We want a key-locking handle for tilt-and-turn windows, to sell through DIY stores. Parents buy these so that a small child can't open the window, and people on the ground floor buy them to slow a burglar who has broken the pane. Lever down is shut, a quarter turn lets the sash swing, half a turn tilts it. The handle has to stay where it's left in each position and suit left- and right-hand windows. It must lock both shut and tilted, and the key has to come out locked or unlocked. I want at least 100 different keys. Plan on 200,000 a year at about €5 each to make.

It goes on the usual sash: gearbox with a 7 mm square hole, spindle standing 30 to 34 mm out of the handle, two 10 mm holes at 43 mm centres with the spindle midway, M5 threads behind them. Narrow profiles leave us 80 x 40 mm. Blinds hang close, so nothing may stand more than 55 mm off the sash with the key out, yet knuckles need 35 mm behind the grip. Keep it under 350 g with key and screws. The screws should be out of sight, but the owner must get at them with nothing more than a cross-head screwdriver.

A stiff old gearbox can take 10 Nm to turn, and the handle's own resistance shouldn't add more than 3 Nm. Locked, it has to survive being forced once with 100 Nm without breaking, and have no more than 7 mm of play measured 100 mm out. Someone hanging on it, 600 N straight off the window and 50 mm from the spindle, mustn't break anything. The spindle has to stay in the handle against a 100 N tug. It's for indoor use, 10,000 openings.

---

**What the loads come to**

The forced torque is the hard case: 100 Nm is 1000 N on the lever, 100 mm out. It leaves through two sash holes 43 mm apart, so each takes 100 / 0.043 = 2.3 kN. The 600 N pull at 50 mm bends the lever's bearing with 30 Nm. Normal use, at 10 Nm, is mild.

**Where the cylinder can sit**

The key must work with the lever down and with it up. A cylinder in the base above the spindle is hidden by the arm when the window is tilted, and one below it when the window is shut. Beside the spindle, a 14 mm plug head has to clear a neck 27 mm wide, so it ends 27.5 mm from the axis, where the profile gives 20.

So the cylinder goes into the lever's neck, 10 mm below the spindle's axis, and turns with the lever. The neck has to be tall anyway for the knuckles. The lever's face stands 49 mm off the sash, the plug's head 0.9 mm more, and the arm's back stays about 41 mm from the sash at the end of the base.

**Holding 100 Nm so near the axis**

The simple lock is one plunger, pushed by the cylinder into the base. At 10 mm from the axis it carries 10 kN. A 6 mm plunger guided over 8 mm presses the neck with 10,000 / 48 = 208 MPa before it even tilts, and die-cast aluminium yields near 160.

Instead the bolt is a ring round the spindle's axis. It slides on a post in the neck and is keyed to the neck by two wings, 30.7 mm long overall. Four dogs enter notches in a fixed sleeve. At a mean radius of 9 mm each dog carries 100 / (4 x 0.009) = 2.8 kN on about 1.8 x 2.1 mm, or 730 MPa. Notches cast in a zinc base would crush. Bolt and sleeve are therefore 42CrMo4, tempered to 38 HRC.

The sleeve belongs to a 3 mm steel plate under the cover. Two 9 mm collars pass its torque to the base, and the base's lugs pass it to the sash. The cylinder is outside this path. The dogs sit 40 degrees either side of the horizontal, so they match the notches every half turn but not at the quarter: shut and tilted, as asked.

**Half a turn of the key**

A ramp on the plug's tail lifts the bolt by force, so a hand resting on the lever doesn't stop it. The bolt ends 3.8 mm up, against 2.5 mm of engagement. On the way it passes a crest at 4.5 mm and settles behind it, which holds the plug at its stop. Turned back, two springs push the dogs home with 6 N.

Five wafers in three heights give 243 codes. A bought cylinder with its own shell would cost more and take more room, so the neck's reamed bore is the shell, with two cast grooves for the wafers. A 2 mm pin holds the plug in and stops it at both ends of its half turn, where the wafers find a groove and free the key.

**Turning, clicking and staying on**

The lever's 13.93 mm journal runs in a bought bronze bush, pressed into the sleeve. A retaining ring, fitted through the base's back, holds it, and a wave washer takes up end play. Under the 30 Nm the journal, with its 7 mm square socket, sees 30,000 / 237 = 127 MPa.

A notched ring on the journal clicks against two sprung 5 mm balls. Leaf springs on a square ring would also click, but need a blanking tool of their own, while balls are bought. Each spring presses with 30 N, so leaving a notch starts at 2 x 30 N x 13.2 mm = 0.8 Nm before friction. The springs end 25.6 mm from the axis, so they can't lie across a base 33 mm wide. They run lengthwise, past the screws.

**Hiding the screws**

Loose caps get lost and need prising out. A one-piece cover sits on a step round the base instead, held down by a spring. Fingers lift it 2.2 mm, clear of the 1.6 mm step, and swivel it a quarter turn. Turned across, it reaches 16.3 mm from the axis, and the screw heads begin at 16.85. The lever is set level for this. Locked, its neck and arm stand over one of the screws.

**Materials and processes at this volume**

- Lever: pressure die-cast aluminium, powder coated. It is roughly 34 cm³, about 90 g. In zinc it would weigh some 135 g more and take the handle past 400 g. The neck is cored from behind; journal, lock bore and pin hole are machined. The spindle's socket is broached, since a drafted core wouldn't grip.
- Base: die-cast zinc, with all rooms open toward the plate. Two cast studs are peened over to hold the plate until the handle is fitted.
- Plate and bolt: metal injection moulded. Pressed and sintered steel is too brittle for the locked torque, and milling notches and dogs from bar doesn't suit €5.
- Cover: moulded ABS, coloured in the resin.
- Plug: die-cast zinc, nickel plated. Wafers: stamped brass.
- Key: one stamped steel blank for all codes, milled, hardened and nickel plated.
- Detent ring: pressed and sintered in one level. Spindle: cut from 7 mm key steel, held to h7. Coil springs: wound from wire.
- Bought: bush, balls, pin, wave washer, retaining ring, M5x40 countersunk screws.

**Order of assembly**

Springs and wafers go into the plug, and the key holds them flush. The bush is pressed into the plate. Detent ring, balls and springs are laid in the base, the plate closes it, and the studs are peened. The spindle is pressed into the lever; bolt springs and bolt follow. The plug enters 45 degrees beyond its locked place, is turned back under the bolt's nib, and the pin is pressed in. Cover spring, cover and base go over the journal. Wave washer and retaining ring are fitted through the hole in the base's back.

**Check against the brief**

- Sash fit: met; 7 mm spindle, 9.9 mm lugs at 43 mm, M5 screws.
- Spindle standing out: met; 32 mm nominal, midway in the range. At 30 mm, right on the lower limit, any handle on the short side of its tolerances would miss it.
- Room: met; 70 x 33 mm, 49.9 mm off the sash, about 41 mm behind the grip.
- Mass: met, about 290 g.
- Both hands, key out at both ends: met; the lever turns either way, with a click every quarter turn, and the wafers find a groove at both ends of the key's half turn.
- Locking shut and tilted: missed when the bolt sticks, since the key then comes out of a window that isn't locked (see the trade-offs below).
- 100 keys: met; 243 less the trivial codes.
- Hidden screws: met.
- Staying where it's left: met; when level, the lever's weight turns it with less than 0.1 Nm, against 0.8 Nm to leave a notch.
- Own resistance: about 1.3 Nm expected; to be tested.
- 10 Nm drive: met; 10,000 / (0.208 x 7³) = 140 MPa in the spindle, where C45 yields in shear near 200 even when only normalised.
- 100 Nm locked: to be tested first. Dogs, teeth and the bolt's 2.5 mm legs beside the cam will yield and take a set, and the wings may dent the neck. The arm's root sees about 165 MPa (1000 N x 75 mm / 460 mm³) and more in its tight 2.5 mm fillet. A porous casting has little to spare, so the peak stress in that fillet has to be worked out before release, and the fillet enlarged or the root thickened if it comes near the casting's strength.
- Play: about 5.6 mm expected, 2.8 of it from the dogs' 1.6 degrees; to be tested.
- 600 N pull: to be tested; the sleeve may yield slightly at a notch.
- 100 N on the spindle: to be tested; the press fit should hold far more with a full-size bar, but one at the bottom of h9, 6.964 mm, would lie loose in the widest socket. The bar is therefore held to h7, so at least 6.985 mm in a socket of at most 6.975 mm; it costs more, and the thinnest bar is the one to test.
- 10,000 openings: to be tested. The zinc cam, under a line contact, is the piece to watch.
- €5: not costed. The shell-less cylinder, single key blank, cast studs and standard bought parts serve it.

Other trade-offs: only springs hold the bolt in. Lifted, it leans on its nib, which leaves the farthest dog perhaps 0.4 mm clear. Should the bolt stick there, the key still comes out and a child can open the window, so before release the plug's cam must also be made to drive the bolt home and keep the key until the dogs are in. That track has to be worked out, and may cost the plug's die another slide. The model doesn't yet have this change: its cam only lifts the bolt. Plate, bolt and detent ring are only blackened and greased, which suits dry rooms. Whether the grease also keeps rust off in a bathroom is still to be tested.

design.py (build123d, millimetres) builds the pieces and their assembly, and ends with product, the parts list, where each made piece names the folder of its shop programs. Its other words: bodies: what moves as one, the first standing still; joins: how the copies of a body hold; joints: a tree, each at 0 in the pose drawn; after: joints that move first; holds_by: the pair that keeps a setting, or hand, or load; flexible: thin and springy; stops: copies that meet at the end of a range; followers: pushed along until they touch; springs: their two ends; order: each copy with the way it comes from, and how far; show: about six seconds of the product at work; stands: false if it is held, hung or bolted down; mounted: what a wall, door or bench holds; set: formed after fitting; comes_out: pulls right out; beside: lies by the product; part_of: the larger machine; yearly: how many are made in a year; spec: the ratings, loads, sizes and flows of such a product; turn: leaves its place by turning; aside: pushed off its place meanwhile.

FILE: design.py
"""Key-locking window handle. Pieces are drawn with z out of the sash and y up along the base."""
from math import radians, sqrt, tan

from build123d import *


# Window faces (DIN 18267): 7 mm square spindle, M5 screws and 10 mm lugs at 43 mm centres
SPINDLE, SPINDLE_L, SPINDLE_OUT, SPINDLE_R, SPINDLE_END = 7, 53, 32, 0.5, 6.4  # square key steel (DIN 6880), but held to h7
SCREW_PITCH, LUG_D, LUG_H, SCREW_HOLE, SCREW_SINK = 43, 9.9, 4.5, 5.4, 10.4
SCREW_D, SCREW_L, SCREW_HEAD, SCREW_HEAD_H = 5, 40, 9.3, 2.7  # ISO 7046 M5x40
SCREWS = [(0, side * SCREW_PITCH / 2) for side in (1, -1)]
DRAFT, CORE_DRAFT, PIN_DRAFT, FACE_DRAFT, STEEL_DRAFT, PLAY = 1.5, 2, 0.6, 3, 0.25, 0.15

# Base and cover
BASE_L, BASE_W, SEAM_Z, BASE_EDGE, COVER_TOP, COVER_R, COVER_LIFT = 70, 33, 8.4, 0.6, 11.5, 2, 2.2
BASE_H, FLOOR, FLOOR_HOLE, RIB, SCREW_BOSS = 10, 1.8, 22, 1.6, 13.6
COVER_T, COVER_SKIRT, COVER_PLAY, COVER_SEAT = 1.3, 1.2, 0.3, 0.3
COVER_SPRING = dict(wire=1.1, outer=22.8, active_coils=2, free_length=13, fitted_length=7.1)

# Steel plate, clamped by the fixing screws. Its sleeve holds the lever's bearing and is notched for the bolt.
PLATE_L, PLATE_W, PLATE_T, PLATE_PLAY = 63, 26.6, 3, 0.3  # its rim and its collars have this play in the base
SLEEVE_D, SLEEVE_TOP, COLLAR_D, COLLAR_H = 20, 17.1, 9, 2  # the collars pass the locked torque to the base
STUD_D, STUD_HOLE, STUD_HEAD, STUDS = 3.5, 4, 5, [(-9, 18), (9, -18)]  # keep plate and base together until they are screwed on
PLATE_Z = BASE_H - PLATE_T

# Bearing: wrapped bush with a flange (ISO 3547), wave washer, and retaining ring DIN 471 14x1
BUSH_BORE, BUSH_D, BUSH_L, FLANGE_D, FLANGE_T, BORE_CHAMFER = 14, 16, 12, 22, 1, 0.7
WAVE_D, WAVE_H = 19, 0.6
CLIP_GROOVE, CLIP_SLOT, CLIP_T, CLIP_W, CLIP_LUG = 13.4, 1.1, 1, 2.1, 3.5

# Detent: a notched ring on the spigot, and two balls. The springs' rims lie round the balls.
RING_D, RING_T, BALL_D, CLICK, BALL_ANGLE = 24, 3, 5, 1.3, 66
FLUTE_D, FLUTE_AT, FLUTE_Z = 4, 7.9, 6.5  # two flutes in the spigot drive the ring
DETENT_SPRING = dict(wire=0.9, outer=5, active_coils=6, free_length=12.4, fitted_length=10.5)
RING_Z, BALL_Z = PLATE_Z - FLANGE_T - RING_T, (FLOOR + PLATE_Z) / 2
CLIP_Z, RING_ROOM = RING_Z - WAVE_H - CLIP_T, RING_D + 0.6
BALL_AT = RING_D / 2 + BALL_D / 2 - CLICK
SPRING_AT = BALL_AT + sqrt(BALL_D**2 - (DETENT_SPRING["outer"] - 2 * DETENT_SPRING["wire"]) ** 2) / 2
CHANNEL_W, CHANNEL_END = BALL_D + 0.1, SPRING_AT + DETENT_SPRING["fitted_length"]

# Bolt: slides on the lever's post, keyed by two wings. Springs push its four dogs into the sleeve, and the key lifts them out.
BOLT_BORE, STROKE, HUMP, END_ROOM = 16.2, 3.8, 0.7, 0.5
DOG_AT, DOG_ANGLE, DOG_PLAY = 40, 38, 1.6  # degrees
DOG_IN, DOG_LEAD, LEAD_ANGLE, ROOT_R = 2.5, 0.4, 35, 1  # the rest of the stroke clears the dogs as the bolt leans on its nib
WING_W, WING_TOP, WING_BOTTOM, WING_R, BOLT_TOP = 15, 12.2, -18.5, 1.5, 26
NIB_W, NIB_R, NIB_TAPER, NIB_Z = 3, 2, 5, 23.6  # rides on the plug's cam
BOLT_SPRING = dict(wire=0.4, outer=3.4, active_coils=9.5, free_length=13.6, fitted_length=10.5)
BOLT_SPRINGS = [(5.5, 8.9), (-5.5, -16.3)]  # one on each wing, so that they push it straight
BOLT_Z, NOTCH_Z, WING_Z = SLEEVE_TOP - DOG_IN, SLEEVE_TOP - DOG_IN + DOG_LEAD - ROOT_R, SLEEVE_TOP + ROOT_R + 0.2

# Lever
FACE_Z, TOP_Y, TIP_Y = 49, 8.5, -128
FACE_W, FACE_FLAT, BEVEL = 20, 15, 1.2
ARM_T, CROWN, EDGE_R, THROAT_R = 7, 1, 0.8, 2.5
ROOT_CROWN = 2.6  # the arm's back swells toward the neck
NECK_W, NECK_TOP, NECK_FLAT, NECK_BOTTOM, NECK_DROP = 27, 18.8, 18, -22, 1.3
FOOT_R, NECK_R, CREASE_R = 14.5, 50, 1.5  # the neck's underside at the cover and at the face; its edges
POST_D, POST_DRAFT, WELL_D, RECESS_D = 15.6, 0.9, 21, 23.5
SPIGOT_D, SPIGOT_Z, STOCK = BUSH_BORE - 0.07, 0.2, 0.3  # the pressed spindle takes up half of the journal's play
SOCKET, SOCKET_Z, CORE_Z, CORE_END = SPINDLE - 0.04, 21.5, 24, 45  # cored with draft, then broached parallel to H7
NECK_CORES, NECK_CORE_D, NECK_CORE_END = [(-5.9, 7.8), (5.5, -16.3)], 2.6, 42  # too narrow for the bolt's springs
NECK_Z, SEAT_Z, SHOULDER_Z = COVER_TOP + COVER_LIFT, COVER_TOP - COVER_SEAT, PLATE_Z - FLANGE_T + BUSH_L
RECESS_Z, WELL_Z = SEAT_Z + COVER_SPRING["fitted_length"], BOLT_TOP + STROKE + HUMP + END_ROOM

# Cylinder; z is measured from the lever's face
LOCK_Y, HEAD_D, HEAD_T, HEAD_ROOM, DISH_D, DISH_DEPTH = -10, 14, 0.9, 14.4, 5, 1
LOCK_BORE, LOCK_DRILL, LOCK_CORE, HEAD_SUNK = 10.5, 10, 8.6, 0.6
PLUG_D, PLUG_L, TAIL_D, TAIL_END, CAM_D = 10.3, 18.1, 5.6, 27, 9.4
CAM_START = NIB_Z - FACE_Z - 0.2  # the sloping track under the nib's middle when locked
CAM_CREST, CAM_END = NIB_Z - FACE_Z + STROKE + HUMP - 0.05, CAM_START + STROKE
CREST_FROM, CREST_TO = 146, 151  # degrees of the key's turn
PIN_D, PIN_HOLE, PIN_L, PIN_Z, PIN_TIP = 2, 1.98, 8, -15, 3.7  # holds the plug in and stops its half turn
WAFER_T, WAFER_W, WAFER_L, WINDOW_W, WINDOW_L = 1, 4.4, 10.2, 2.4, 5.3
WAFER_OUT, GROOVE_W = 1.25, 5.2  # the wafers' grooves in the neck
EAR_X, EAR_Y, EAR_W, POCKET_X, POCKET_D = 3.95, -1.2, 0.9, 3, 1.7
WAFER_SPRING = dict(wire=0.15, outer=1.5, active_coils=8, free_length=5.4, fitted_length=3.3)
CUTS, CODE = {"A": 0, "B": 0.55, "C": 1.1}, "BCACB"  # depths of the key's cuts, and their order
WAFER_Z = [-2.7 - 2.3 * k for k in range(len(CODE))]
REAM_DEPTH, LOCK_DEPTH = PLUG_L + END_ROOM, TAIL_END + END_ROOM

KEY_T, KEY_NECK, BOW_HOLE, BOW_HOLE_X, BOW_EDGE = 2, 5.5, 6.4, 16, 0.25
BOW = [(3.5, KEY_NECK, 1.5), (7, 13.3, 2.5), (17, 14.2, 2), (22.8, 0, 18)]  # half of it: x, y, corner radius
BORDER_IN, BORDER_DEPTH = 1.1, 0.15
BLADE_W, BLADE_L, CUT_FLAT, CUT_H = 5, 16.7, 1.5, 1.3
KEY_CUTS = [(z - HEAD_T, BLADE_W / 2 - CUTS[cut]) for z, cut in zip(WAFER_Z, CODE) if CUTS[cut]]
WARD_Y, WARD_W, WARD_DEPTH, WARD_R = -1, 1.5, 0.45, 5

DOWN = (Align.CENTER, Align.CENTER, Align.MAX)
UP = (Align.CENTER, Align.CENTER, Align.MIN)


def lean(height, angle):
    return height * tan(radians(angle))


def rounded(corners):
    """A sketch from corners (x, y, radius)."""
    with BuildSketch(mode=Mode.PRIVATE) as outline:
        Polygon(*[c[:2] for c in corners], align=None)
        for x, y, radius in corners:
            if radius:
                fillet(outline.vertices().sort_by_distance((x, y, 0))[0], radius)
    return outline.sketch


def sharp(sketch):
    """The vertices of a sketch being built that are corners."""
    loops = [wire.order_edges() for wire in sketch.wires()]
    points = [b @ 0 for edges in loops for a, b in zip([edges[-1], *edges], edges) if (a % 1).get_angle(b % 0) > 1]
    return [sketch.vertices().sort_by_distance(point)[0] for point in points]


def lever_body():
    """The outside of neck and arm."""
    back_z, reach = FACE_Z - ARM_T, NECK_W / 2 + 0.3
    with BuildPart(mode=Mode.PRIVATE) as body:
        # Neck: flat on top between two bevels, round below, leaning toward the arm
        for z, top, bottom, radius in ((NECK_Z, NECK_TOP, NECK_BOTTOM, FOOT_R), (FACE_Z, TOP_Y, NECK_BOTTOM - NECK_DROP, NECK_R)):
            low, high = bottom + radius - (radius**2 - reach**2) ** 0.5, top - (reach - NECK_FLAT / 2)
            with BuildSketch(Plane.XY.offset(z)):
                with BuildLine():
                    Polyline((reach, low), (reach, high), (NECK_FLAT / 2, top), (-NECK_FLAT / 2, top), (-reach, high), (-reach, low))
                    ThreePointArc((-reach, low), (0, bottom), (reach, low))
                make_face()
        loft(ruled=True)
        # Arm with a crowned back
        for y, crown in ((0, ROOT_CROWN), (TIP_Y, CROWN)):
            with BuildSketch(Plane.XZ.offset(-y)):
                with BuildLine():
                    ridge_z = back_z + CROWN - crown
                    edge_z = ridge_z + crown * (2 * reach / FACE_W) ** 2
                    Polyline((-reach, edge_z), (-reach, FACE_Z), (reach, FACE_Z), (reach, edge_z))
                    ThreePointArc((reach, edge_z), (0, ridge_z), (-reach, edge_z))
                make_face()
        loft(ruled=True)
        fillet(body.edges().sort_by_distance((0, NECK_BOTTOM - NECK_DROP, back_z + CROWN - ROOT_CROWN))[0], THROAT_R)
        # Flat sides from the cover to the bevels of the face
        with BuildSketch(Plane.XZ):
            with BuildLine():
                side = Polyline((0, NECK_Z), (NECK_W / 2, NECK_Z), (FACE_W / 2, FACE_Z - BEVEL))
                TangentArc((FACE_FLAT / 2, FACE_Z), side @ 1, tangent=(1, 0))
                Line((FACE_FLAT / 2, FACE_Z), (0, FACE_Z))
                mirror(about=Plane.YZ)
            make_face()
        extrude(amount=10 - TIP_Y, both=True, mode=Mode.INTERSECT)
        split(bisect_by=Plane((0, TIP_Y, back_z), z_dir=(0, 1, -lean(1, CORE_DRAFT))))
        fillet([body.edges().sort_by_distance((x, TIP_Y / 2, back_z))[0] for x in (-reach, reach)], CREASE_R)
        fillet(body.edges(), EDGE_R)
    return body.part


def bolt_wings(play=0):
    """Seen along the spindle."""
    with BuildSketch(mode=Mode.PRIVATE) as wings:
        with Locations((0, (WING_TOP + WING_BOTTOM) / 2)):
            RectangleRounded(WING_W + 2 * play, WING_TOP - WING_BOTTOM + 2 * play, WING_R + play)
    return wings.sketch


def dog_sectors(angle, outer):
    """They match their notches every half turn: shut and tilted."""
    with BuildSketch(mode=Mode.PRIVATE) as sectors:
        with PolarLocations(0, 2, DOG_AT):
            Polygon((0, 0), (outer, -lean(outer, angle / 2)), (outer, lean(outer, angle / 2)), align=None)
        Circle(BUSH_BORE / 2, mode=Mode.SUBTRACT)
        Circle(outer / 2, mode=Mode.INTERSECT)
        mirror(about=Plane.YZ)
    return sectors.sketch


def lever_casting():
    """The lever as cast, but for the cores of socket and lock."""
    with BuildPart(mode=Mode.PRIVATE) as lever:
        add(lever_body())
        with Locations((0, 0, RECESS_Z)):  # recess for the cover spring
            Cone(RECESS_D / 2 + lean(RECESS_Z - NECK_Z, DRAFT), RECESS_D / 2, RECESS_Z - NECK_Z, align=DOWN, mode=Mode.SUBTRACT)
        with BuildSketch(Plane.XY.offset(WELL_Z)):  # well for the bolt
            add(bolt_wings(play=0.1))
            Circle(WELL_D / 2)
        extrude(amount=NECK_Z - WELL_Z, taper=-1, mode=Mode.SUBTRACT)
        with BuildSketch(Plane.XZ):  # post and spigot
            rough, step_z = SPIGOT_D / 2 + STOCK, SHOULDER_Z - STOCK
            Polygon((0, WELL_Z), (0, SPIGOT_Z), (rough - 0.6, SPIGOT_Z), (rough, SPIGOT_Z + 0.6), (rough + lean(step_z, POST_DRAFT), step_z),
                    (POST_D / 2, step_z), (POST_D / 2 + lean(WELL_Z - step_z, POST_DRAFT), WELL_Z), align=None)
        revolve(axis=Axis.Z)
        fillet(lever.edges().filter_by_position(Axis.Z, WELL_Z - 0.01, WELL_Z + 0.01), END_ROOM)
        # Pockets for the bolt's springs, and two that only core the neck
        for places, d, z in ((BOLT_SPRINGS, BOLT_SPRING["outer"] + 0.2, BOLT_TOP + BOLT_SPRING["fitted_length"]), (NECK_CORES, NECK_CORE_D, NECK_CORE_END)):
            with Locations(*[(x, y, WELL_Z - END_ROOM) for x, y in places]):
                depth = z - WELL_Z + END_ROOM
                Cone(d / 2 + lean(depth, DRAFT), d / 2, depth, align=UP, mode=Mode.SUBTRACT)
    return lever.part


def socket_core():
    with BuildPart(mode=Mode.PRIVATE) as core:
        with BuildSketch(Plane.XY.offset(CORE_Z)):
            RectangleRounded(SOCKET - 0.7, SOCKET - 0.7, SPINDLE_R)
        extrude(amount=-CORE_Z, taper=-PIN_DRAFT)
        with BuildSketch(Plane.XY.offset(CORE_END)), Locations((0, 0.5)):
            RectangleRounded(5.3, 4.3, 1)
        extrude(amount=CORE_Z - CORE_END, taper=-1)
    return core.part


def lock_core():
    """The lock's rough bore, two grooves for the wafers, and a seat for the plug's head."""
    with BuildPart(mode=Mode.PRIVATE) as core:
        Cone(LOCK_CORE / 2, LOCK_CORE / 2 + lean(LOCK_DEPTH, 1), LOCK_DEPTH, align=DOWN)
        Cone(HEAD_ROOM / 2, HEAD_ROOM / 2 + lean(HEAD_SUNK, 5), HEAD_SUNK, align=DOWN)
        with BuildSketch(Plane.XY.offset(WAFER_Z[-1] - 0.8)) as grooves:
            Circle(WAFER_L / 2 + WAFER_OUT)
            Rectangle(GROOVE_W, HEAD_D, mode=Mode.INTERSECT)
            fillet(grooves.vertices(), 0.3)
        extrude(amount=0.8 - WAFER_Z[-1], taper=-1)
    return Pos(0, LOCK_Y, FACE_Z) * core.part


def make_lever():
    with BuildPart() as lever:
        add(lever_casting())
        add([socket_core(), lock_core()], mode=Mode.SUBTRACT)
        with BuildSketch(Plane.XZ):  # journal and shoulder, and the clip's groove
            add(rounded([(SPIGOT_D / 2, 0, 0), (SLEEVE_D / 2, 0, 0), (SLEEVE_D / 2, SHOULDER_Z, 0), (SPIGOT_D / 2, SHOULDER_Z, 0.2)]))
            with Locations((CLIP_GROOVE / 2, CLIP_Z)):
                Rectangle(1, CLIP_SLOT, align=Align.MIN)
        revolve(axis=Axis.Z, mode=Mode.SUBTRACT)
        with PolarLocations(FLUTE_AT, 2, BALL_ANGLE):
            Cylinder(FLUTE_D / 2, FLUTE_Z, align=UP, mode=Mode.SUBTRACT)
        with BuildSketch():
            RectangleRounded(SOCKET, SOCKET, SPINDLE_R)
        extrude(amount=SOCKET_Z, mode=Mode.SUBTRACT)
        with Locations((0, LOCK_Y, FACE_Z)):
            Cylinder(LOCK_DRILL / 2, LOCK_DEPTH, align=DOWN, mode=Mode.SUBTRACT)
            Cylinder(LOCK_BORE / 2, REAM_DEPTH, align=DOWN, mode=Mode.SUBTRACT)
        with BuildSketch(Plane.XZ.offset(-LOCK_Y)), Locations((0, FACE_Z + PIN_Z)):  # the pin goes in from below
            Circle(PIN_HOLE / 2)
        extrude(amount=-NECK_BOTTOM, mode=Mode.SUBTRACT)
    return lever.part


def base_rooms():
    """Under the plate: the balls' channels, and pockets between ribs and bosses."""
    with BuildSketch(mode=Mode.PRIVATE) as rooms:
        SlotOverall(PLATE_L - 1, PLATE_W - 1, rotation=90)
        Circle(RING_ROOM / 2 + RIB, mode=Mode.SUBTRACT)
        Rectangle(BASE_L, CHANNEL_W + 2 * RIB, rotation=BALL_ANGLE, mode=Mode.SUBTRACT)
        Rectangle(SCREW_BOSS - 2 * RIB, SCREW_PITCH, mode=Mode.SUBTRACT)
        with PolarLocations(SCREW_PITCH / 2, 2, 90):
            Circle(SCREW_BOSS / 2, mode=Mode.SUBTRACT)
            Rectangle(BASE_W / 2, RIB, align=(Align.MIN, Align.CENTER), mode=Mode.SUBTRACT)
        with Locations(*STUDS):
            Rectangle(BASE_W / 3, STUD_HEAD, mode=Mode.SUBTRACT)
        Rectangle(2 * CHANNEL_END, CHANNEL_W, rotation=BALL_ANGLE)
        offset(amount=-0.6)
        offset(amount=0.6)
    return rooms.sketch


def make_base(riveted=True):
    with BuildPart() as base:
        with BuildSketch():
            SlotOverall(BASE_L, BASE_W, rotation=90)
        extrude(amount=SEAM_Z, taper=DRAFT)
        step = 2 * (lean(SEAM_Z, DRAFT) + COVER_SKIRT + COVER_PLAY)
        with BuildSketch(Plane.XY.offset(SEAM_Z)):  # step under the cover
            SlotOverall(BASE_L - step, BASE_W - step, rotation=90)
        extrude(amount=BASE_H - SEAM_Z, taper=DRAFT)
        fillet(base.edges().group_by(Axis.Z)[0] + base.faces().sort_by(Axis.Z)[-1].edges(), BASE_EDGE)
        with BuildSketch(), Locations(*SCREWS):
            Circle(LUG_D / 2)
        extrude(amount=-LUG_H, taper=DRAFT)
        chamfer(base.edges().group_by(Axis.Z)[0], 0.5)
        with BuildSketch(Plane.XY.offset(PLATE_Z)):  # seat of the plate
            SlotOverall(PLATE_L + PLATE_PLAY, PLATE_W + PLATE_PLAY, rotation=90)
        extrude(amount=PLATE_T, taper=-CORE_DRAFT, mode=Mode.SUBTRACT)
        for outline in base_rooms().faces():
            room = Solid.extrude(Pos(0, 0, FLOOR) * outline, (0, 0, PLATE_Z - FLOOR))
            room = room.draft(room.faces().sort_by(Axis.Z)[1:-1], Plane.XY.offset(FLOOR), -CORE_DRAFT)
            add(room.fillet(0.4, room.edges().group_by(Axis.Z)[0]), mode=Mode.SUBTRACT)
        # Bores for the detent ring, for fitting the clip from behind, and for the plate's collars and the screws
        bores = [((0, 0), RING_ROOM, RING_Z - 0.2), ((0, 0), FLOOR_HOLE, 0)]
        bores += [(place, d, z) for place in SCREWS for d, z in ((COLLAR_D + PLATE_PLAY, PLATE_Z - COLLAR_H - 0.2), (SCREW_HOLE, -LUG_H))]
        for place, d, z in bores:
            with Locations((*place, z)):
                Cone(d / 2, d / 2 + lean(PLATE_Z - z, CORE_DRAFT), PLATE_Z - z, align=UP, mode=Mode.SUBTRACT)
        with Locations(*[(x, y, PLATE_Z) for x, y in STUDS]):  # studs, clear in the plate's holes and peened into their countersinks
            if riveted:
                Cylinder(STUD_D / 2, PLATE_T, align=UP)
                with Locations((0, 0, PLATE_T)):
                    Cone(STUD_D / 2, STUD_HEAD / 2, (STUD_HEAD - STUD_D) / 2, align=DOWN)
            else:
                Cone(STUD_D / 2, STUD_D / 2 - lean(PLATE_T, 1), PLATE_T + 0.5, align=UP)
    return base.part


def make_plate(stock=0):
    # Carries the lever and takes its locked torque; the screws' heads bear on it
    with BuildPart() as plate:
        with BuildSketch(Plane.XY.offset(PLATE_Z)):
            SlotOverall(PLATE_L, PLATE_W, rotation=90)
        extrude(amount=PLATE_T)
        with BuildSketch(Plane.XY.offset(BASE_H)):
            Circle(SLEEVE_D / 2)
        extrude(amount=SLEEVE_TOP - BASE_H, taper=STEEL_DRAFT)
        with BuildSketch(Plane.XY.offset(SLEEVE_TOP)):
            add(dog_sectors(DOG_ANGLE + DOG_PLAY, RING_D))
        extrude(amount=NOTCH_Z - SLEEVE_TOP, mode=Mode.SUBTRACT)
        with Locations(Plane.XY.offset(PLATE_Z).rotated((180, 0, 0))):
            CounterSinkHole(BUSH_D / 2 - stock, BUSH_D / 2 + BORE_CHAMFER, counter_sink_angle=90)
        fillet(plate.edges().filter_by(GeomType.LINE).filter_by_position(Axis.Z, NOTCH_Z - 0.01, NOTCH_Z + 0.01), ROOT_R)
        with Locations(*[(x, y, PLATE_Z) for x, y in SCREWS]):
            Cylinder(COLLAR_D / 2, COLLAR_H, align=DOWN)
        for places, hole, sink in ((SCREWS, SCREW_HOLE, SCREW_SINK), (STUDS, STUD_HOLE, STUD_HEAD)):
            with Locations(*[(x, y, BASE_H) for x, y in places]):
                CounterSinkHole(hole / 2, sink / 2, counter_sink_angle=90)
    return plate.part


def make_cover():
    # Lifts off the base's step and swivels to bare the screws
    with BuildPart() as cover:
        inset = 2 * lean(SEAM_Z, DRAFT)
        with BuildSketch():
            SlotOverall(BASE_L - inset, BASE_W - inset, rotation=90)
        extrude(amount=COVER_TOP - SEAM_Z, taper=DRAFT)
        fillet(cover.edges().group_by(Axis.Z)[-1], COVER_R)
        inset += 2 * COVER_SKIRT
        with BuildSketch():
            SlotOverall(BASE_L - inset, BASE_W - inset, rotation=90)
        depth = COVER_TOP - COVER_T - SEAM_Z
        extrude(amount=depth, taper=DRAFT, mode=Mode.SUBTRACT)
        fillet(cover.edges().filter_by_position(Axis.Z, depth - 0.01, depth + 0.01), 0.6)
        with Locations((0, 0, COVER_TOP - SEAM_Z)):  # runs on the plate's sleeve, and centres its spring
            CounterBoreHole(SLEEVE_D / 2 + 0.2, RECESS_D / 2, COVER_SEAT)
    return cover.part


def make_bearing_ring():
    # The lever's shoulder bears on its end, the detent ring on its flange
    bore, outside = BUSH_BORE / 2, BUSH_D / 2
    with BuildPart() as ring:
        with BuildSketch(Plane.XZ):
            add(rounded([(bore, 0, 2 * FLANGE_T), (FLANGE_D / 2, 0, 0), (FLANGE_D / 2, FLANGE_T, 0), (outside, FLANGE_T, FLANGE_T),
                         (outside, BUSH_L - 0.6, 0), (outside - 0.2, BUSH_L, 0), (bore, BUSH_L, 0.2)]))
        revolve(axis=Axis.Z)
    return ring.part

def make_detent_ring():
    # Four notches give a click every quarter turn. Its two keys lie in line with notches, so it fits either way up
    root = BALL_AT - BALL_D / 2 * sqrt(2)
    with BuildPart() as ring:
        with BuildSketch() as outline:
            Circle(RING_D / 2)
            with PolarLocations(0, 4, BALL_ANGLE):
                add(rounded([(root, 0, 1.5), (root + BALL_D, -BALL_D, 0), (root + BALL_D, BALL_D, 0)]), mode=Mode.SUBTRACT)
            fillet(sharp(outline), 0.6)
            Circle(SPIGOT_D / 2 + 0.1, mode=Mode.SUBTRACT)
            with PolarLocations(FLUTE_AT, 2, BALL_ANGLE):
                Circle(FLUTE_D / 2 - 0.05)
            fillet(sharp(outline), 0.2)
        extrude(amount=RING_T)
    return ring.part


def make_spindle():
    # 7 mm square for the window's gearbox (DIN 18267)
    with BuildPart() as spindle:
        with BuildSketch():
            RectangleRounded(SPINDLE, SPINDLE, SPINDLE_R)
        extrude(amount=SPINDLE_L)
        end, corner = SPINDLE_END / 2, SPINDLE / 2 + 1.5
        with BuildSketch(Plane.XZ):  # both ends are chamfered
            Polygon((0, 0), (end, 0), (corner, corner - end), (corner, SPINDLE_L - corner + end), (end, SPINDLE_L), (0, SPINDLE_L), align=None)
        revolve(axis=Axis.Z, mode=Mode.INTERSECT)
    return spindle.part


def keyway():
    """The blade's back rests on its lower wall, so the play lies above the blade."""
    depth = BLADE_L + 0.3
    with BuildPart(mode=Mode.PRIVATE) as way:
        with BuildSketch(Plane.XY.offset(HEAD_T - depth)), Locations((0, 0.05)):
            RectangleRounded(KEY_T + 0.2, BLADE_W + PLAY, 0.1)
        extrude(amount=depth, taper=-PIN_DRAFT)
        with BuildSketch(Plane.XY.offset(HEAD_T - depth)), Locations((KEY_T / 2 - WARD_DEPTH + 0.1, WARD_Y)):  # ward
            Rectangle(KEY_T, WARD_W - 0.2, align=(Align.MIN, Align.CENTER))
        extrude(amount=depth + 1, taper=PIN_DRAFT, mode=Mode.SUBTRACT)
        with Locations((0, 0, HEAD_T)):
            Cone(DISH_D / 2 - DISH_DEPTH * 1.5, DISH_D / 2, DISH_DEPTH, align=DOWN)
    return way.part


def plug_tail():
    """Unlocking, its ramp lifts the bolt's nib over a crest into a dip; locking, it lets the bolt's springs push it home."""
    track = [(CREST_FROM * k / 15, CAM_START + (CAM_CREST - CAM_START) * k / 15) for k in range(16)]
    track += [(CREST_TO + (180 - CREST_TO) * k / 3, CAM_CREST + (CAM_END - CAM_CREST) * k / 3) for k in range(4)]
    with BuildPart(mode=Mode.PRIVATE) as tail:
        for turn, z in track:
            with BuildSketch(Plane.XZ.rotated((0, 0, 180 - turn))), Locations((TAIL_D / 4, -TAIL_END)):
                Rectangle(CAM_D / 2, TAIL_END + z, align=Align.MIN)
        loft(ruled=True)
        with Locations((0, 0, -TAIL_END)):
            Cylinder(TAIL_D / 2, TAIL_END - PLUG_L, align=UP)
        with BuildSketch(Plane.XZ):
            Polygon((0, 0), (0, -TAIL_END), (CAM_D / 2, lean(CAM_D / 2, FACE_DRAFT) - TAIL_END), (CAM_D / 2, 0), align=None)
        revolve(axis=Axis.Z, mode=Mode.INTERSECT)
    return tail.part


def pin_groove():
    """The pin meets its ends at both ends of the half turn."""
    with BuildPart(mode=Mode.PRIVATE) as groove:
        with BuildSketch(Plane.XZ), Locations((PIN_TIP - PLAY, PIN_Z)):
            side, slope = PIN_D / 2 + 0.1, lean(PIN_D, FACE_DRAFT)
            Polygon((0, -side), (PIN_D, -side - slope), (PIN_D, side + slope), (0, side), align=None)
        revolve(axis=Axis.Z)
        split(bisect_by=Plane.YZ.offset(PIN_D / 2), keep=Keep.BOTTOM)
    return groove.part


def spring_pockets():
    """For the wafers' springs and ears, left and right in turn; they open toward -y."""
    with BuildPart(mode=Mode.PRIVATE) as pockets:
        with BuildSketch(Plane.XZ.offset(-EAR_Y - WAFER_SPRING["fitted_length"])):
            with Locations(*[(POCKET_X * (-1) ** k, z) for k, z in enumerate(WAFER_Z)]):
                Circle(POCKET_D / 2)
                RectangleRounded(2 * (EAR_X - POCKET_X) + PLAY, WAFER_T + PLAY, 0.1)
        extrude(amount=PLUG_D, taper=-PIN_DRAFT)
    return pockets.part


def make_plug():
    with BuildPart() as plug:
        with BuildSketch(Plane.XZ):
            add(rounded([(0, HEAD_T, 0), (HEAD_D / 2, HEAD_T, 0.5), (HEAD_D / 2, -HEAD_SUNK, 0), (PLUG_D / 2, -HEAD_SUNK, 0),
                         (PLUG_D / 2, -PLUG_L, 0), (0, -PLUG_L - lean(PLUG_D / 2, FACE_DRAFT), 0)]))
        revolve(axis=Axis.Z)
        add(plug_tail())
        with BuildSketch(Plane.XZ), Locations(*[(0, z) for z in WAFER_Z]):
            Rectangle(WAFER_W + PLAY, WAFER_T + PLAY)
        extrude(amount=PLUG_D, both=True, taper=-PIN_DRAFT, mode=Mode.SUBTRACT)
        add([keyway(), spring_pockets(), pin_groove()], mode=Mode.SUBTRACT)
    return plug.part


def make_wafer(cut):
    # Its spring presses on the ear; its window rests in the key's cut
    with BuildPart() as wafer:
        with BuildSketch() as outline:
            Circle(WAFER_L / 2)
            Rectangle(WAFER_W, WAFER_L, mode=Mode.INTERSECT)
            Polygon((0, EAR_Y), (0, EAR_Y - 3 * EAR_W), (EAR_X, EAR_Y - EAR_W), (EAR_X, EAR_Y), align=None)
            fillet(outline.vertices(), 0.2)
            with Locations((0, BLADE_W / 2 - CUTS[cut] - WINDOW_L / 2)):
                RectangleRounded(WINDOW_W, WINDOW_L, 0.2, mode=Mode.SUBTRACT)
        extrude(amount=WAFER_T / 2, both=True)
    return wafer.part


def bolt_nib():
    """Slightly conical, so that it lies on the cam along a line."""
    reach = (LOCK_DRILL - TAIL_D) / 2
    with BuildPart(mode=Mode.PRIVATE) as nib:
        with Locations((-TAIL_D / 2 - 0.3, LOCK_Y, NIB_Z + NIB_R)):
            Cone(NIB_R - lean(reach / 2, NIB_TAPER), NIB_R + lean(reach / 2, NIB_TAPER), reach, rotation=(0, -90, 0), align=UP)
        with Locations((0, LOCK_Y, BOLT_TOP)):
            Box(WING_W, NIB_W, BOLT_TOP, align=DOWN, mode=Mode.INTERSECT)
    return nib.part


def make_bolt():
    # Drawn where it sits when locked
    height = BOLT_TOP - BOLT_Z
    with BuildPart() as bolt:
        with BuildSketch(Plane.XY.offset(BOLT_Z)):
            add(dog_sectors(DOG_ANGLE, RING_D).faces()[0])
        extrude(amount=WING_Z - BOLT_Z)
        tip = bolt.faces().sort_by(Axis.Z)[0]
        chamfer(tip.edges().filter_by(GeomType.LINE), lean(DOG_LEAD, LEAD_ANGLE), DOG_LEAD, reference=tip)
        mirror(about=Plane.XZ)
        mirror(about=Plane.YZ)
        with Locations((0, 0, WING_Z)):
            Cylinder(RING_D, BOLT_TOP - WING_Z, align=UP)
        fillet(bolt.edges().filter_by(GeomType.LINE).filter_by_position(Axis.Z, WING_Z - 0.01, WING_Z + 0.01), ROOT_R)
        with Locations((0, 0, BOLT_TOP)):
            Cone(SLEEVE_D / 2 - lean(height, STEEL_DRAFT), SLEEVE_D / 2, height, align=DOWN, mode=Mode.INTERSECT)
        with BuildSketch(Plane.XY.offset(BOLT_TOP)):
            add(bolt_wings())
        extrude(amount=WING_Z - BOLT_TOP, taper=STEEL_DRAFT)
        for y, d in ((0, BOLT_BORE), (LOCK_Y, LOCK_DRILL)):  # room for the post, and for the plug's cam
            with Locations((0, y, BOLT_TOP)):
                Cone(d / 2 + lean(height, STEEL_DRAFT), d / 2, height, align=DOWN, mode=Mode.SUBTRACT)
        add(bolt_nib())
    return bolt.part


def both_sides(half):
    return [(x, -y, r) for x, y, r in half if y] + half[::-1]


def key_blade():
    """Its back slopes with the keyway's wall."""
    half = BLADE_W / 2
    return rounded([(0, half, 0), (3.2 - BLADE_L, half, 0), (-BLADE_L - 0.3, -1, 0.8), (1.2 - BLADE_L, -half, 0.8), (0, -half - lean(BLADE_L, PIN_DRAFT), 0)])


def key_bow(start=0):
    return rounded(both_sides([(start, KEY_NECK, 0), *BOW]))


def bow_border():
    with BuildSketch(mode=Mode.PRIVATE) as border:
        add(rounded(both_sides([(*BOW[0][:2], 3), *BOW[1:]])))
        offset(amount=-BORDER_IN)
    return border.sketch.wire()


def key_blank():
    """Coined, with its blade uncut."""
    border = bow_border()
    with BuildPart(mode=Mode.PRIVATE) as key:
        with BuildSketch():
            add(key_bow(start=-2))
            with Locations((BOW_HOLE_X, 0)):
                Circle(BOW_HOLE / 2, mode=Mode.SUBTRACT)
        extrude(amount=KEY_T / 2, both=True)
        chamfer(key.edges().group_by(Axis.Z)[0] + key.edges().group_by(Axis.Z)[-1], BOW_EDGE)
        split(bisect_by=Plane.YZ)
        with BuildSketch(Plane(border @ 0 + (0, 0, KEY_T / 2), x_dir=(0, 0, 1), z_dir=border % 0)):
            RegularPolygon(BORDER_DEPTH, 4)
        line = sweep(path=Pos(0, 0, KEY_T / 2) * border, mode=Mode.SUBTRACT)
        mirror(line, Plane.XY, mode=Mode.SUBTRACT)
        extrude(key_blade(), KEY_T / 2, both=True)
    return key.part


def make_key():
    with BuildPart() as key:
        add(key_blank())
        with BuildSketch(), Locations(*KEY_CUTS):  # the code
            Trapezoid(CUT_FLAT + 2 * CUT_H, CUT_H, 45, align=(Align.CENTER, Align.MAX), rotation=180)
        extrude(amount=KEY_T, both=True, mode=Mode.SUBTRACT)
        with BuildSketch(Plane.XZ.offset(-WARD_Y)), Locations((-BLADE_L, WARD_DEPTH - KEY_T / 2 - WARD_R)):  # groove for the ward
            SlotCenterToCenter(2 * BLADE_L, 2 * WARD_R)
        extrude(amount=WARD_W / 2, both=True, mode=Mode.SUBTRACT)
    return key.part


def make_spring(spring):
    with BuildPart() as coil:
        with BuildSketch():
            Circle(spring["outer"] / 2)
            Circle(spring["outer"] / 2 - spring["wire"], mode=Mode.SUBTRACT)
        extrude(amount=spring["fitted_length"])
    return coil.part


def make_wave_washer():
    # Takes up the lever's end play
    with BuildPart() as washer:
        Cylinder(WAVE_D / 2, WAVE_H, align=UP)
        Hole(BUSH_BORE / 2 + 0.1)
    return washer.part


def make_clip():
    # Holds the lever in the base
    lug_at = (CLIP_GROOVE + CLIP_LUG) / 2
    with BuildPart() as clip:
        with BuildSketch():
            with Locations((-CLIP_W / 6, 0)):
                Circle(CLIP_GROOVE / 2 + CLIP_W * 5 / 6)
            with PolarLocations(lug_at, 2, -16, 32, endpoint=True):
                Circle(CLIP_LUG / 2 + 0.02)
                Circle(CLIP_LUG / 4, mode=Mode.SUBTRACT)
            Circle(CLIP_GROOVE / 2, mode=Mode.SUBTRACT)
            Rectangle(RING_D, 1.5, align=(Align.MIN, Align.CENTER), mode=Mode.SUBTRACT)
        extrude(amount=CLIP_T)
    return clip.part


def make_pin():
    with BuildPart() as pin:  # ISO 2338 2x8
        Cylinder(PIN_D / 2, PIN_L, align=UP)
        chamfer(pin.edges().filter_by(GeomType.CIRCLE), PIN_D / 10)
    return pin.part


def make_screw():
    with BuildPart() as screw:
        with BuildSketch(Plane.XZ):
            r, head = SCREW_D / 2, SCREW_HEAD / 2
            Polygon((0, 0), (0, -SCREW_L), (r - 0.5, -SCREW_L), (r, 0.5 - SCREW_L), (r, -SCREW_HEAD_H),
                    (head, head - r - SCREW_HEAD_H), (head, 0), align=None)
        revolve(axis=Axis.Z)
        for plane in (Plane.XZ, Plane.YZ):  # cross recess H2
            with BuildSketch(plane):
                Polygon((-2.6, 0), (-1, -3.2), (1, -3.2), (2.6, 0), align=None)
            extrude(amount=0.55, both=True, mode=Mode.SUBTRACT)
        with BuildSketch():
            RegularPolygon(1.9, 4)
        extrude(amount=-3, taper=12, mode=Mode.SUBTRACT)
    return screw.part


SASH = Location((0, 0, -TIP_Y), (90, 0, 0))
LOCK = SASH * Pos(0, LOCK_Y, FACE_Z)
CHANNELS = [SASH * Rot(0, 0, BALL_ANGLE + turn) * Pos(0, 0, BALL_Z) * Rot(0, 90, 0) for turn in (0, 180)]
WAFERS = [LOCK * Pos(0, 0, z) * Rot(0, 180 * k, 0) for k, z in enumerate(WAFER_Z)]
WAFER_SPRINGS = [place * Pos(POCKET_X, EAR_Y) * Rot(-90, 0, 0) for place in WAFERS]
BOLT_SEATS = [SASH * Pos(x, y, BOLT_TOP) for x, y in BOLT_SPRINGS]
LOOSE_SCREWS = [SASH * Location((43.5, y, 30), (-7, 5, spin)) for y, spin in ((80.5, -25), (60.5, -35))]

if __name__ == "__main__":
    wafer = {cut: make_wafer(cut) for cut in CUTS}
    ball, screw = Sphere(BALL_D / 2), make_screw()
    detent_spring, bolt_spring, wafer_spring = make_spring(DETENT_SPRING), make_spring(BOLT_SPRING), make_spring(WAFER_SPRING)
    assembly = Compound(children=[
        SASH * make_base(),  # Base-1
        SASH * make_plate(),  # Plate-1
        *[place * Pos(0, 0, BALL_AT) * ball for place in CHANNELS],  # Ball
        *[place * Pos(0, 0, SPRING_AT) * detent_spring for place in CHANNELS],  # Detent spring
        SASH * Pos(0, 0, SEAM_Z) * make_cover(),  # Cover-1
        SASH * Pos(0, 0, SEAT_Z) * make_spring(COVER_SPRING),  # Cover spring-1
        SASH * make_lever(),  # Lever-1
        SASH * Pos(0, 0, PLATE_Z - FLANGE_T) * make_bearing_ring(),  # Bearing ring-1
        SASH * Pos(0, 0, RING_Z) * make_detent_ring(),  # Detent ring-1
        SASH * Pos(0, 0, RING_Z - WAVE_H) * make_wave_washer(),  # Wave washer-1
        SASH * Pos(0, 0, CLIP_Z) * make_clip(),  # Clip-1
        SASH * Pos(0, 0, -SPINDLE_OUT) * make_spindle(),  # Spindle-1
        LOCK * make_plug(),  # Plug-1
        LOCK * Pos(0, -PIN_TIP, PIN_Z) * Rot(90, 0, 0) * make_pin(),  # Pin-1
        *[place * wafer["A"] for place, cut in zip(WAFERS, CODE) if cut == "A"],  # Wafer A
        *[place * wafer["B"] for place, cut in zip(WAFERS, CODE) if cut == "B"],  # Wafer B
        *[place * wafer["C"] for place, cut in zip(WAFERS, CODE) if cut == "C"],  # Wafer C
        *[place * wafer_spring for place in WAFER_SPRINGS],  # Wafer spring
        SASH * make_bolt(),  # Bolt-1
        *[place * bolt_spring for place in BOLT_SEATS],  # Bolt spring
        LOCK * Pos(0, 0, HEAD_T) * Rot(0, -90, 0) * make_key(),  # Key-1
        *[place * screw for place in LOOSE_SCREWS],  # Screw
    ])


def at(place, z=0):
    return list((place * Pos(0, 0, z)).position)


def along(place):
    return [round(v, 6) for v in place.z_axis.direction]


OUT, IN, UPWARD, DOWNWARD = [0, -1, 0], [0, 1, 0], [0, 0, 1], [0, 0, -1]
wafers = [f"Wafer {cut}-{CODE[:k + 1].count(cut)}" for k, cut in enumerate(CODE)]
wafer_springs = [f"Wafer spring-{k + 1}" for k in range(len(CODE))]

product = {
    "name": "Key-locking window handle",
    "yearly": 200000,
    "pieces": {
        "Lever": {"folder": "lever", "material": "aluminium A380", "finish": "#3d281e paint"},
        "Base": {"folder": "base", "material": "zinc", "finish": "#3d281e paint", "set": True},
        "Cover": {"folder": "cover", "material": "ABS", "finish": "#3d281e plastic"},
        "Plate": {"folder": "plate", "material": "alloy steel 42CrMo4", "finish": "blackened steel"},
        "Detent ring": {"folder": "detent_ring", "material": "sintered steel", "finish": "blackened steel"},
        "Spindle": {"folder": "spindle", "material": "steel C45", "finish": "zinc steel"},
        "Plug": {"folder": "plug", "material": "zinc", "finish": "nickel"},
        **{f"Wafer {cut}": {"folder": f"wafer_{cut.lower()}", "material": "brass C260", "finish": "brass"} for cut in CUTS},
        "Bolt": {"folder": "bolt", "material": "alloy steel 42CrMo4", "finish": "blackened steel"},
        "Key": {"folder": "key", "material": "steel C45", "finish": "nickel"},
        "Cover spring": {"folder": "cover_spring", "material": "spring steel", "finish": "blackened steel"},
        "Detent spring": {"folder": "detent_spring", "material": "spring steel", "finish": "blackened steel"},
        "Bolt spring": {"folder": "bolt_spring", "material": "spring steel", "finish": "blackened steel"},
        "Wafer spring": {"folder": "wafer_spring", "material": "stainless steel 304", "finish": "stainless steel"},
        "Ball": {"bought": f"BALL {BALL_D}"},
        "Pin": {"bought": f"ISO2338 {PIN_D}x{PIN_L}"},
        "Bearing ring": {"bought": "wrapped flanged bush 14 x 16 x 12, CuSn8, ISO 3547", "material": "phosphor bronze", "finish": "bronze"},
        "Wave washer": {"bought": "wave washer 14.2 x 19 x 0.25, three waves, 1.2 high when free, 45 N as fitted", "material": "spring steel", "finish": "blackened steel", "flexible": True},
        "Clip": {"bought": "retaining ring DIN 471 14x1", "material": "spring steel", "finish": "blackened steel", "flexible": True},
        "Screw": {"bought": "countersunk screw with cross recess, ISO 7046 M5x40", "material": "steel", "finish": "zinc steel",
                  "threads": [{"male": True, "d": SCREW_D, "pitch": 0.8, "from": [0, 0, -SCREW_HEAD_H], "to": [0, 0, -SCREW_L]}]},
    },
    "bodies": {
        "base": ["Base-1", "Plate-1", "Bearing ring-1"],
        "lever": ["Lever-1", "Detent ring-1", "Wave washer-1", "Clip-1", "Spindle-1", "Pin-1"],
        "cover": ["Cover-1"],
        "plug": ["Plug-1"],
        "key": ["Key-1"],
        "bolt": ["Bolt-1"],
        **{f"ball {k}": [f"Ball-{k}"] for k in (1, 2)},
        **{f"wafer {k + 1}": [name] for k, name in enumerate(wafers)},
    },
    "joins": [["Base-1", "Plate-1", "stake"], ["Bearing ring-1", "Plate-1", "press"], ["Spindle-1", "Lever-1", "press"],
              ["Pin-1", "Lever-1", "press"], ["Clip-1", "Lever-1", "snap"]],
    "joints": [
        # The lever turns all round, with four clicks, and locks pointing down or up; the window's gearbox sets its ends
        {"name": "lever", "type": "hinge", "on": "base", "moves": "lever", "at": at(SASH, BASE_H), "axis": OUT,
         "after": {"lock": 180}, "holds_by": ["Ball-1", "Detent ring-1"]},
        {"name": "lock", "type": "hinge", "on": "lever", "moves": "plug", "at": at(LOCK), "axis": OUT,
         "range": [0, 180], "holds_by": ["Bolt-1", "Plug-1"]},
        # The key comes out at both ends of its half turn
        {"name": "key", "type": "slide", "on": "plug", "moves": "key", "at": at(LOCK), "axis": OUT, "range": [0, BLADE_L + 5], "comes_out": True},
        {"name": "bolt", "type": "slide", "on": "lever", "moves": "bolt", "at": at(SASH, WING_Z), "axis": OUT, "range": [0, STROKE + HUMP]},
        {"name": "cover", "type": "turn-slide", "on": "base", "moves": "cover", "at": at(SASH, BASE_H), "axis": OUT,
         "range": {"slide": [0, COVER_LIFT]}, "after": {"cover.slide": COVER_LIFT}},
        *[{"name": f"ball {k + 1}", "type": "slide", "on": "base", "moves": f"ball {k + 1}", "at": at(place, BALL_AT), "axis": along(place),
           "range": [0, CLICK]} for k, place in enumerate(CHANNELS)],
        *[{"name": f"wafer {k + 1}", "type": "slide", "on": "plug", "moves": f"wafer {k + 1}", "at": at(place), "axis": UPWARD,
           "range": [-WAFER_OUT, CUTS[cut]]} for k, (place, cut) in enumerate(zip(WAFERS, CODE))],
    ],
    "stops": [{"joint": "lock", "at": 0, "between": ["Plug-1", "Pin-1"]}, {"joint": "lock", "at": 180, "between": ["Plug-1", "Pin-1"]},
              {"joint": "key", "at": 0, "between": ["Key-1", "Plug-1"]}],
    "followers": [
        {"joint": "bolt", "between": ["Bolt-1", "Plug-1"], "toward": -1},
        *[{"joint": f"ball {k}", "between": [f"Ball-{k}", "Detent ring-1"], "toward": -1} for k in (1, 2)],
        *[{"joint": f"wafer {k + 1}", "between": [name, "Key-1"], "toward": -1} for k, name in enumerate(wafers)],
    ],
    "springs": [
        {"copy": "Cover spring-1", "from": ["cover", at(SASH, SEAT_Z)], "to": ["lever", at(SASH, RECESS_Z)]},
        *[{"copy": f"Bolt spring-{k + 1}", "from": ["bolt", at(place)],
           "to": ["lever", at(place, BOLT_SPRING["fitted_length"])]} for k, place in enumerate(BOLT_SEATS)],
        *[{"copy": f"Detent spring-{k + 1}", "from": [f"ball {k + 1}", at(place, SPRING_AT)],
           "to": ["base", at(place, CHANNEL_END)]} for k, place in enumerate(CHANNELS)],
        *[{"copy": wafer_springs[k], "from": [f"wafer {k + 1}", at(place)],
           "to": ["plug", at(place, WAFER_SPRING["fitted_length"])]} for k, place in enumerate(WAFER_SPRINGS)],
    ],

    "order": [
        {"group": "cylinder", "steps": [
            {"put": ["Plug-1"]},
            {"put": wafer_springs, "from": DOWNWARD, "travel": 10},
            {"put": wafers, "from": DOWNWARD, "travel": 12},
            {"put": ["Key-1"], "from": OUT, "travel": 22, "aside": {name: [0, 0, CUTS[cut]] for name, cut in zip(wafers, CODE) if CUTS[cut]}}]},
        {"group": "bearing", "steps": [
            {"put": ["Plate-1"]},
            {"put": ["Bearing ring-1"], "from": IN, "travel": 15}]},
        {"group": "base", "steps": [
            {"put": ["Base-1"]},
            {"put": ["Detent ring-1"], "from": OUT, "travel": 12},
            {"put": ["Ball-1", "Ball-2"], "from": OUT, "travel": 12},
            {"put": ["Detent spring-1", "Detent spring-2"], "from": OUT, "travel": 12},
            {"put": ["@bearing"], "from": OUT, "travel": 12}]},
        {"put": ["Lever-1"]},
        {"put": ["Spindle-1"], "from": IN, "travel": 25},
        {"put": ["Bolt spring-1", "Bolt spring-2"], "from": IN, "travel": 25},
        {"put": ["Bolt-1"], "from": IN, "travel": 60},
        # The cam passes the nib beyond the key's range, and is turned under it; then the pin shuts that way
        {"put": ["@cylinder"], "turn": {"at": at(LOCK), "axis": OUT, "angle": -45}, "from": OUT, "travel": 30},
        {"put": ["Pin-1"], "from": DOWNWARD, "travel": 12},
        {"put": ["Cover spring-1"], "from": IN, "travel": 52},
        {"put": ["Cover-1"], "from": IN, "travel": 45},
        {"put": ["@base"], "from": IN, "travel": 52},
        {"put": ["Wave washer-1"], "from": IN, "travel": 37},
        {"put": ["Clip-1"], "from": IN, "travel": 37},
        # The screws are packed loose; on the window they pass through plate and lugs into the gearbox
        {"put": ["Screw-1", "Screw-2"], "from": OUT, "travel": 45},
    ],
    "show": [{"move": {"lock": 180}, "seconds": 1}, {"move": {"lever": 90}, "seconds": 0.9}, {"move": {"lever": 180}, "seconds": 0.9},
             {"move": {"lever": 0}, "seconds": 1.3}, {"move": {"lock": 0}, "seconds": 1},
             {"move": {"key": BLADE_L + 5}, "seconds": 0.7}, {"move": {"key": 0}, "seconds": 0.6}],
    "stands": False, "mounted": ["Base-1"], "beside": ["Screw-1", "Screw-2"], "part_of": "tilt-and-turn window",
    "spec": {
        "mates": [["Base-1", f"holes {SCREW_PITCH}"]],
        "work": [{"drive": "lock", "by": "finger", "out": "bolt", "travel": STROKE, "newtons": 5}],
        # Locked torque and off-axis pull, at which nothing may break; a pull on the spindle; a thumb on the key's bow
        "loads": [{"on": "Lever-1", "newtons": 1000, "way": [1, 0, 0], "at": at(SASH * Pos(0, -100), FACE_Z - ARM_T / 2)},
                  {"on": "Lever-1", "newtons": 600, "way": OUT, "at": at(SASH * Pos(0, -50), FACE_Z - ARM_T)},
                  {"on": "Spindle-1", "newtons": 100, "way": IN, "at": at(SASH, -SPINDLE_OUT)},
                  {"on": "Key-1", "newtons": 75, "way": [1, 0, 0], "at": at(LOCK * Pos(0, 13), 12)}],
    },
}
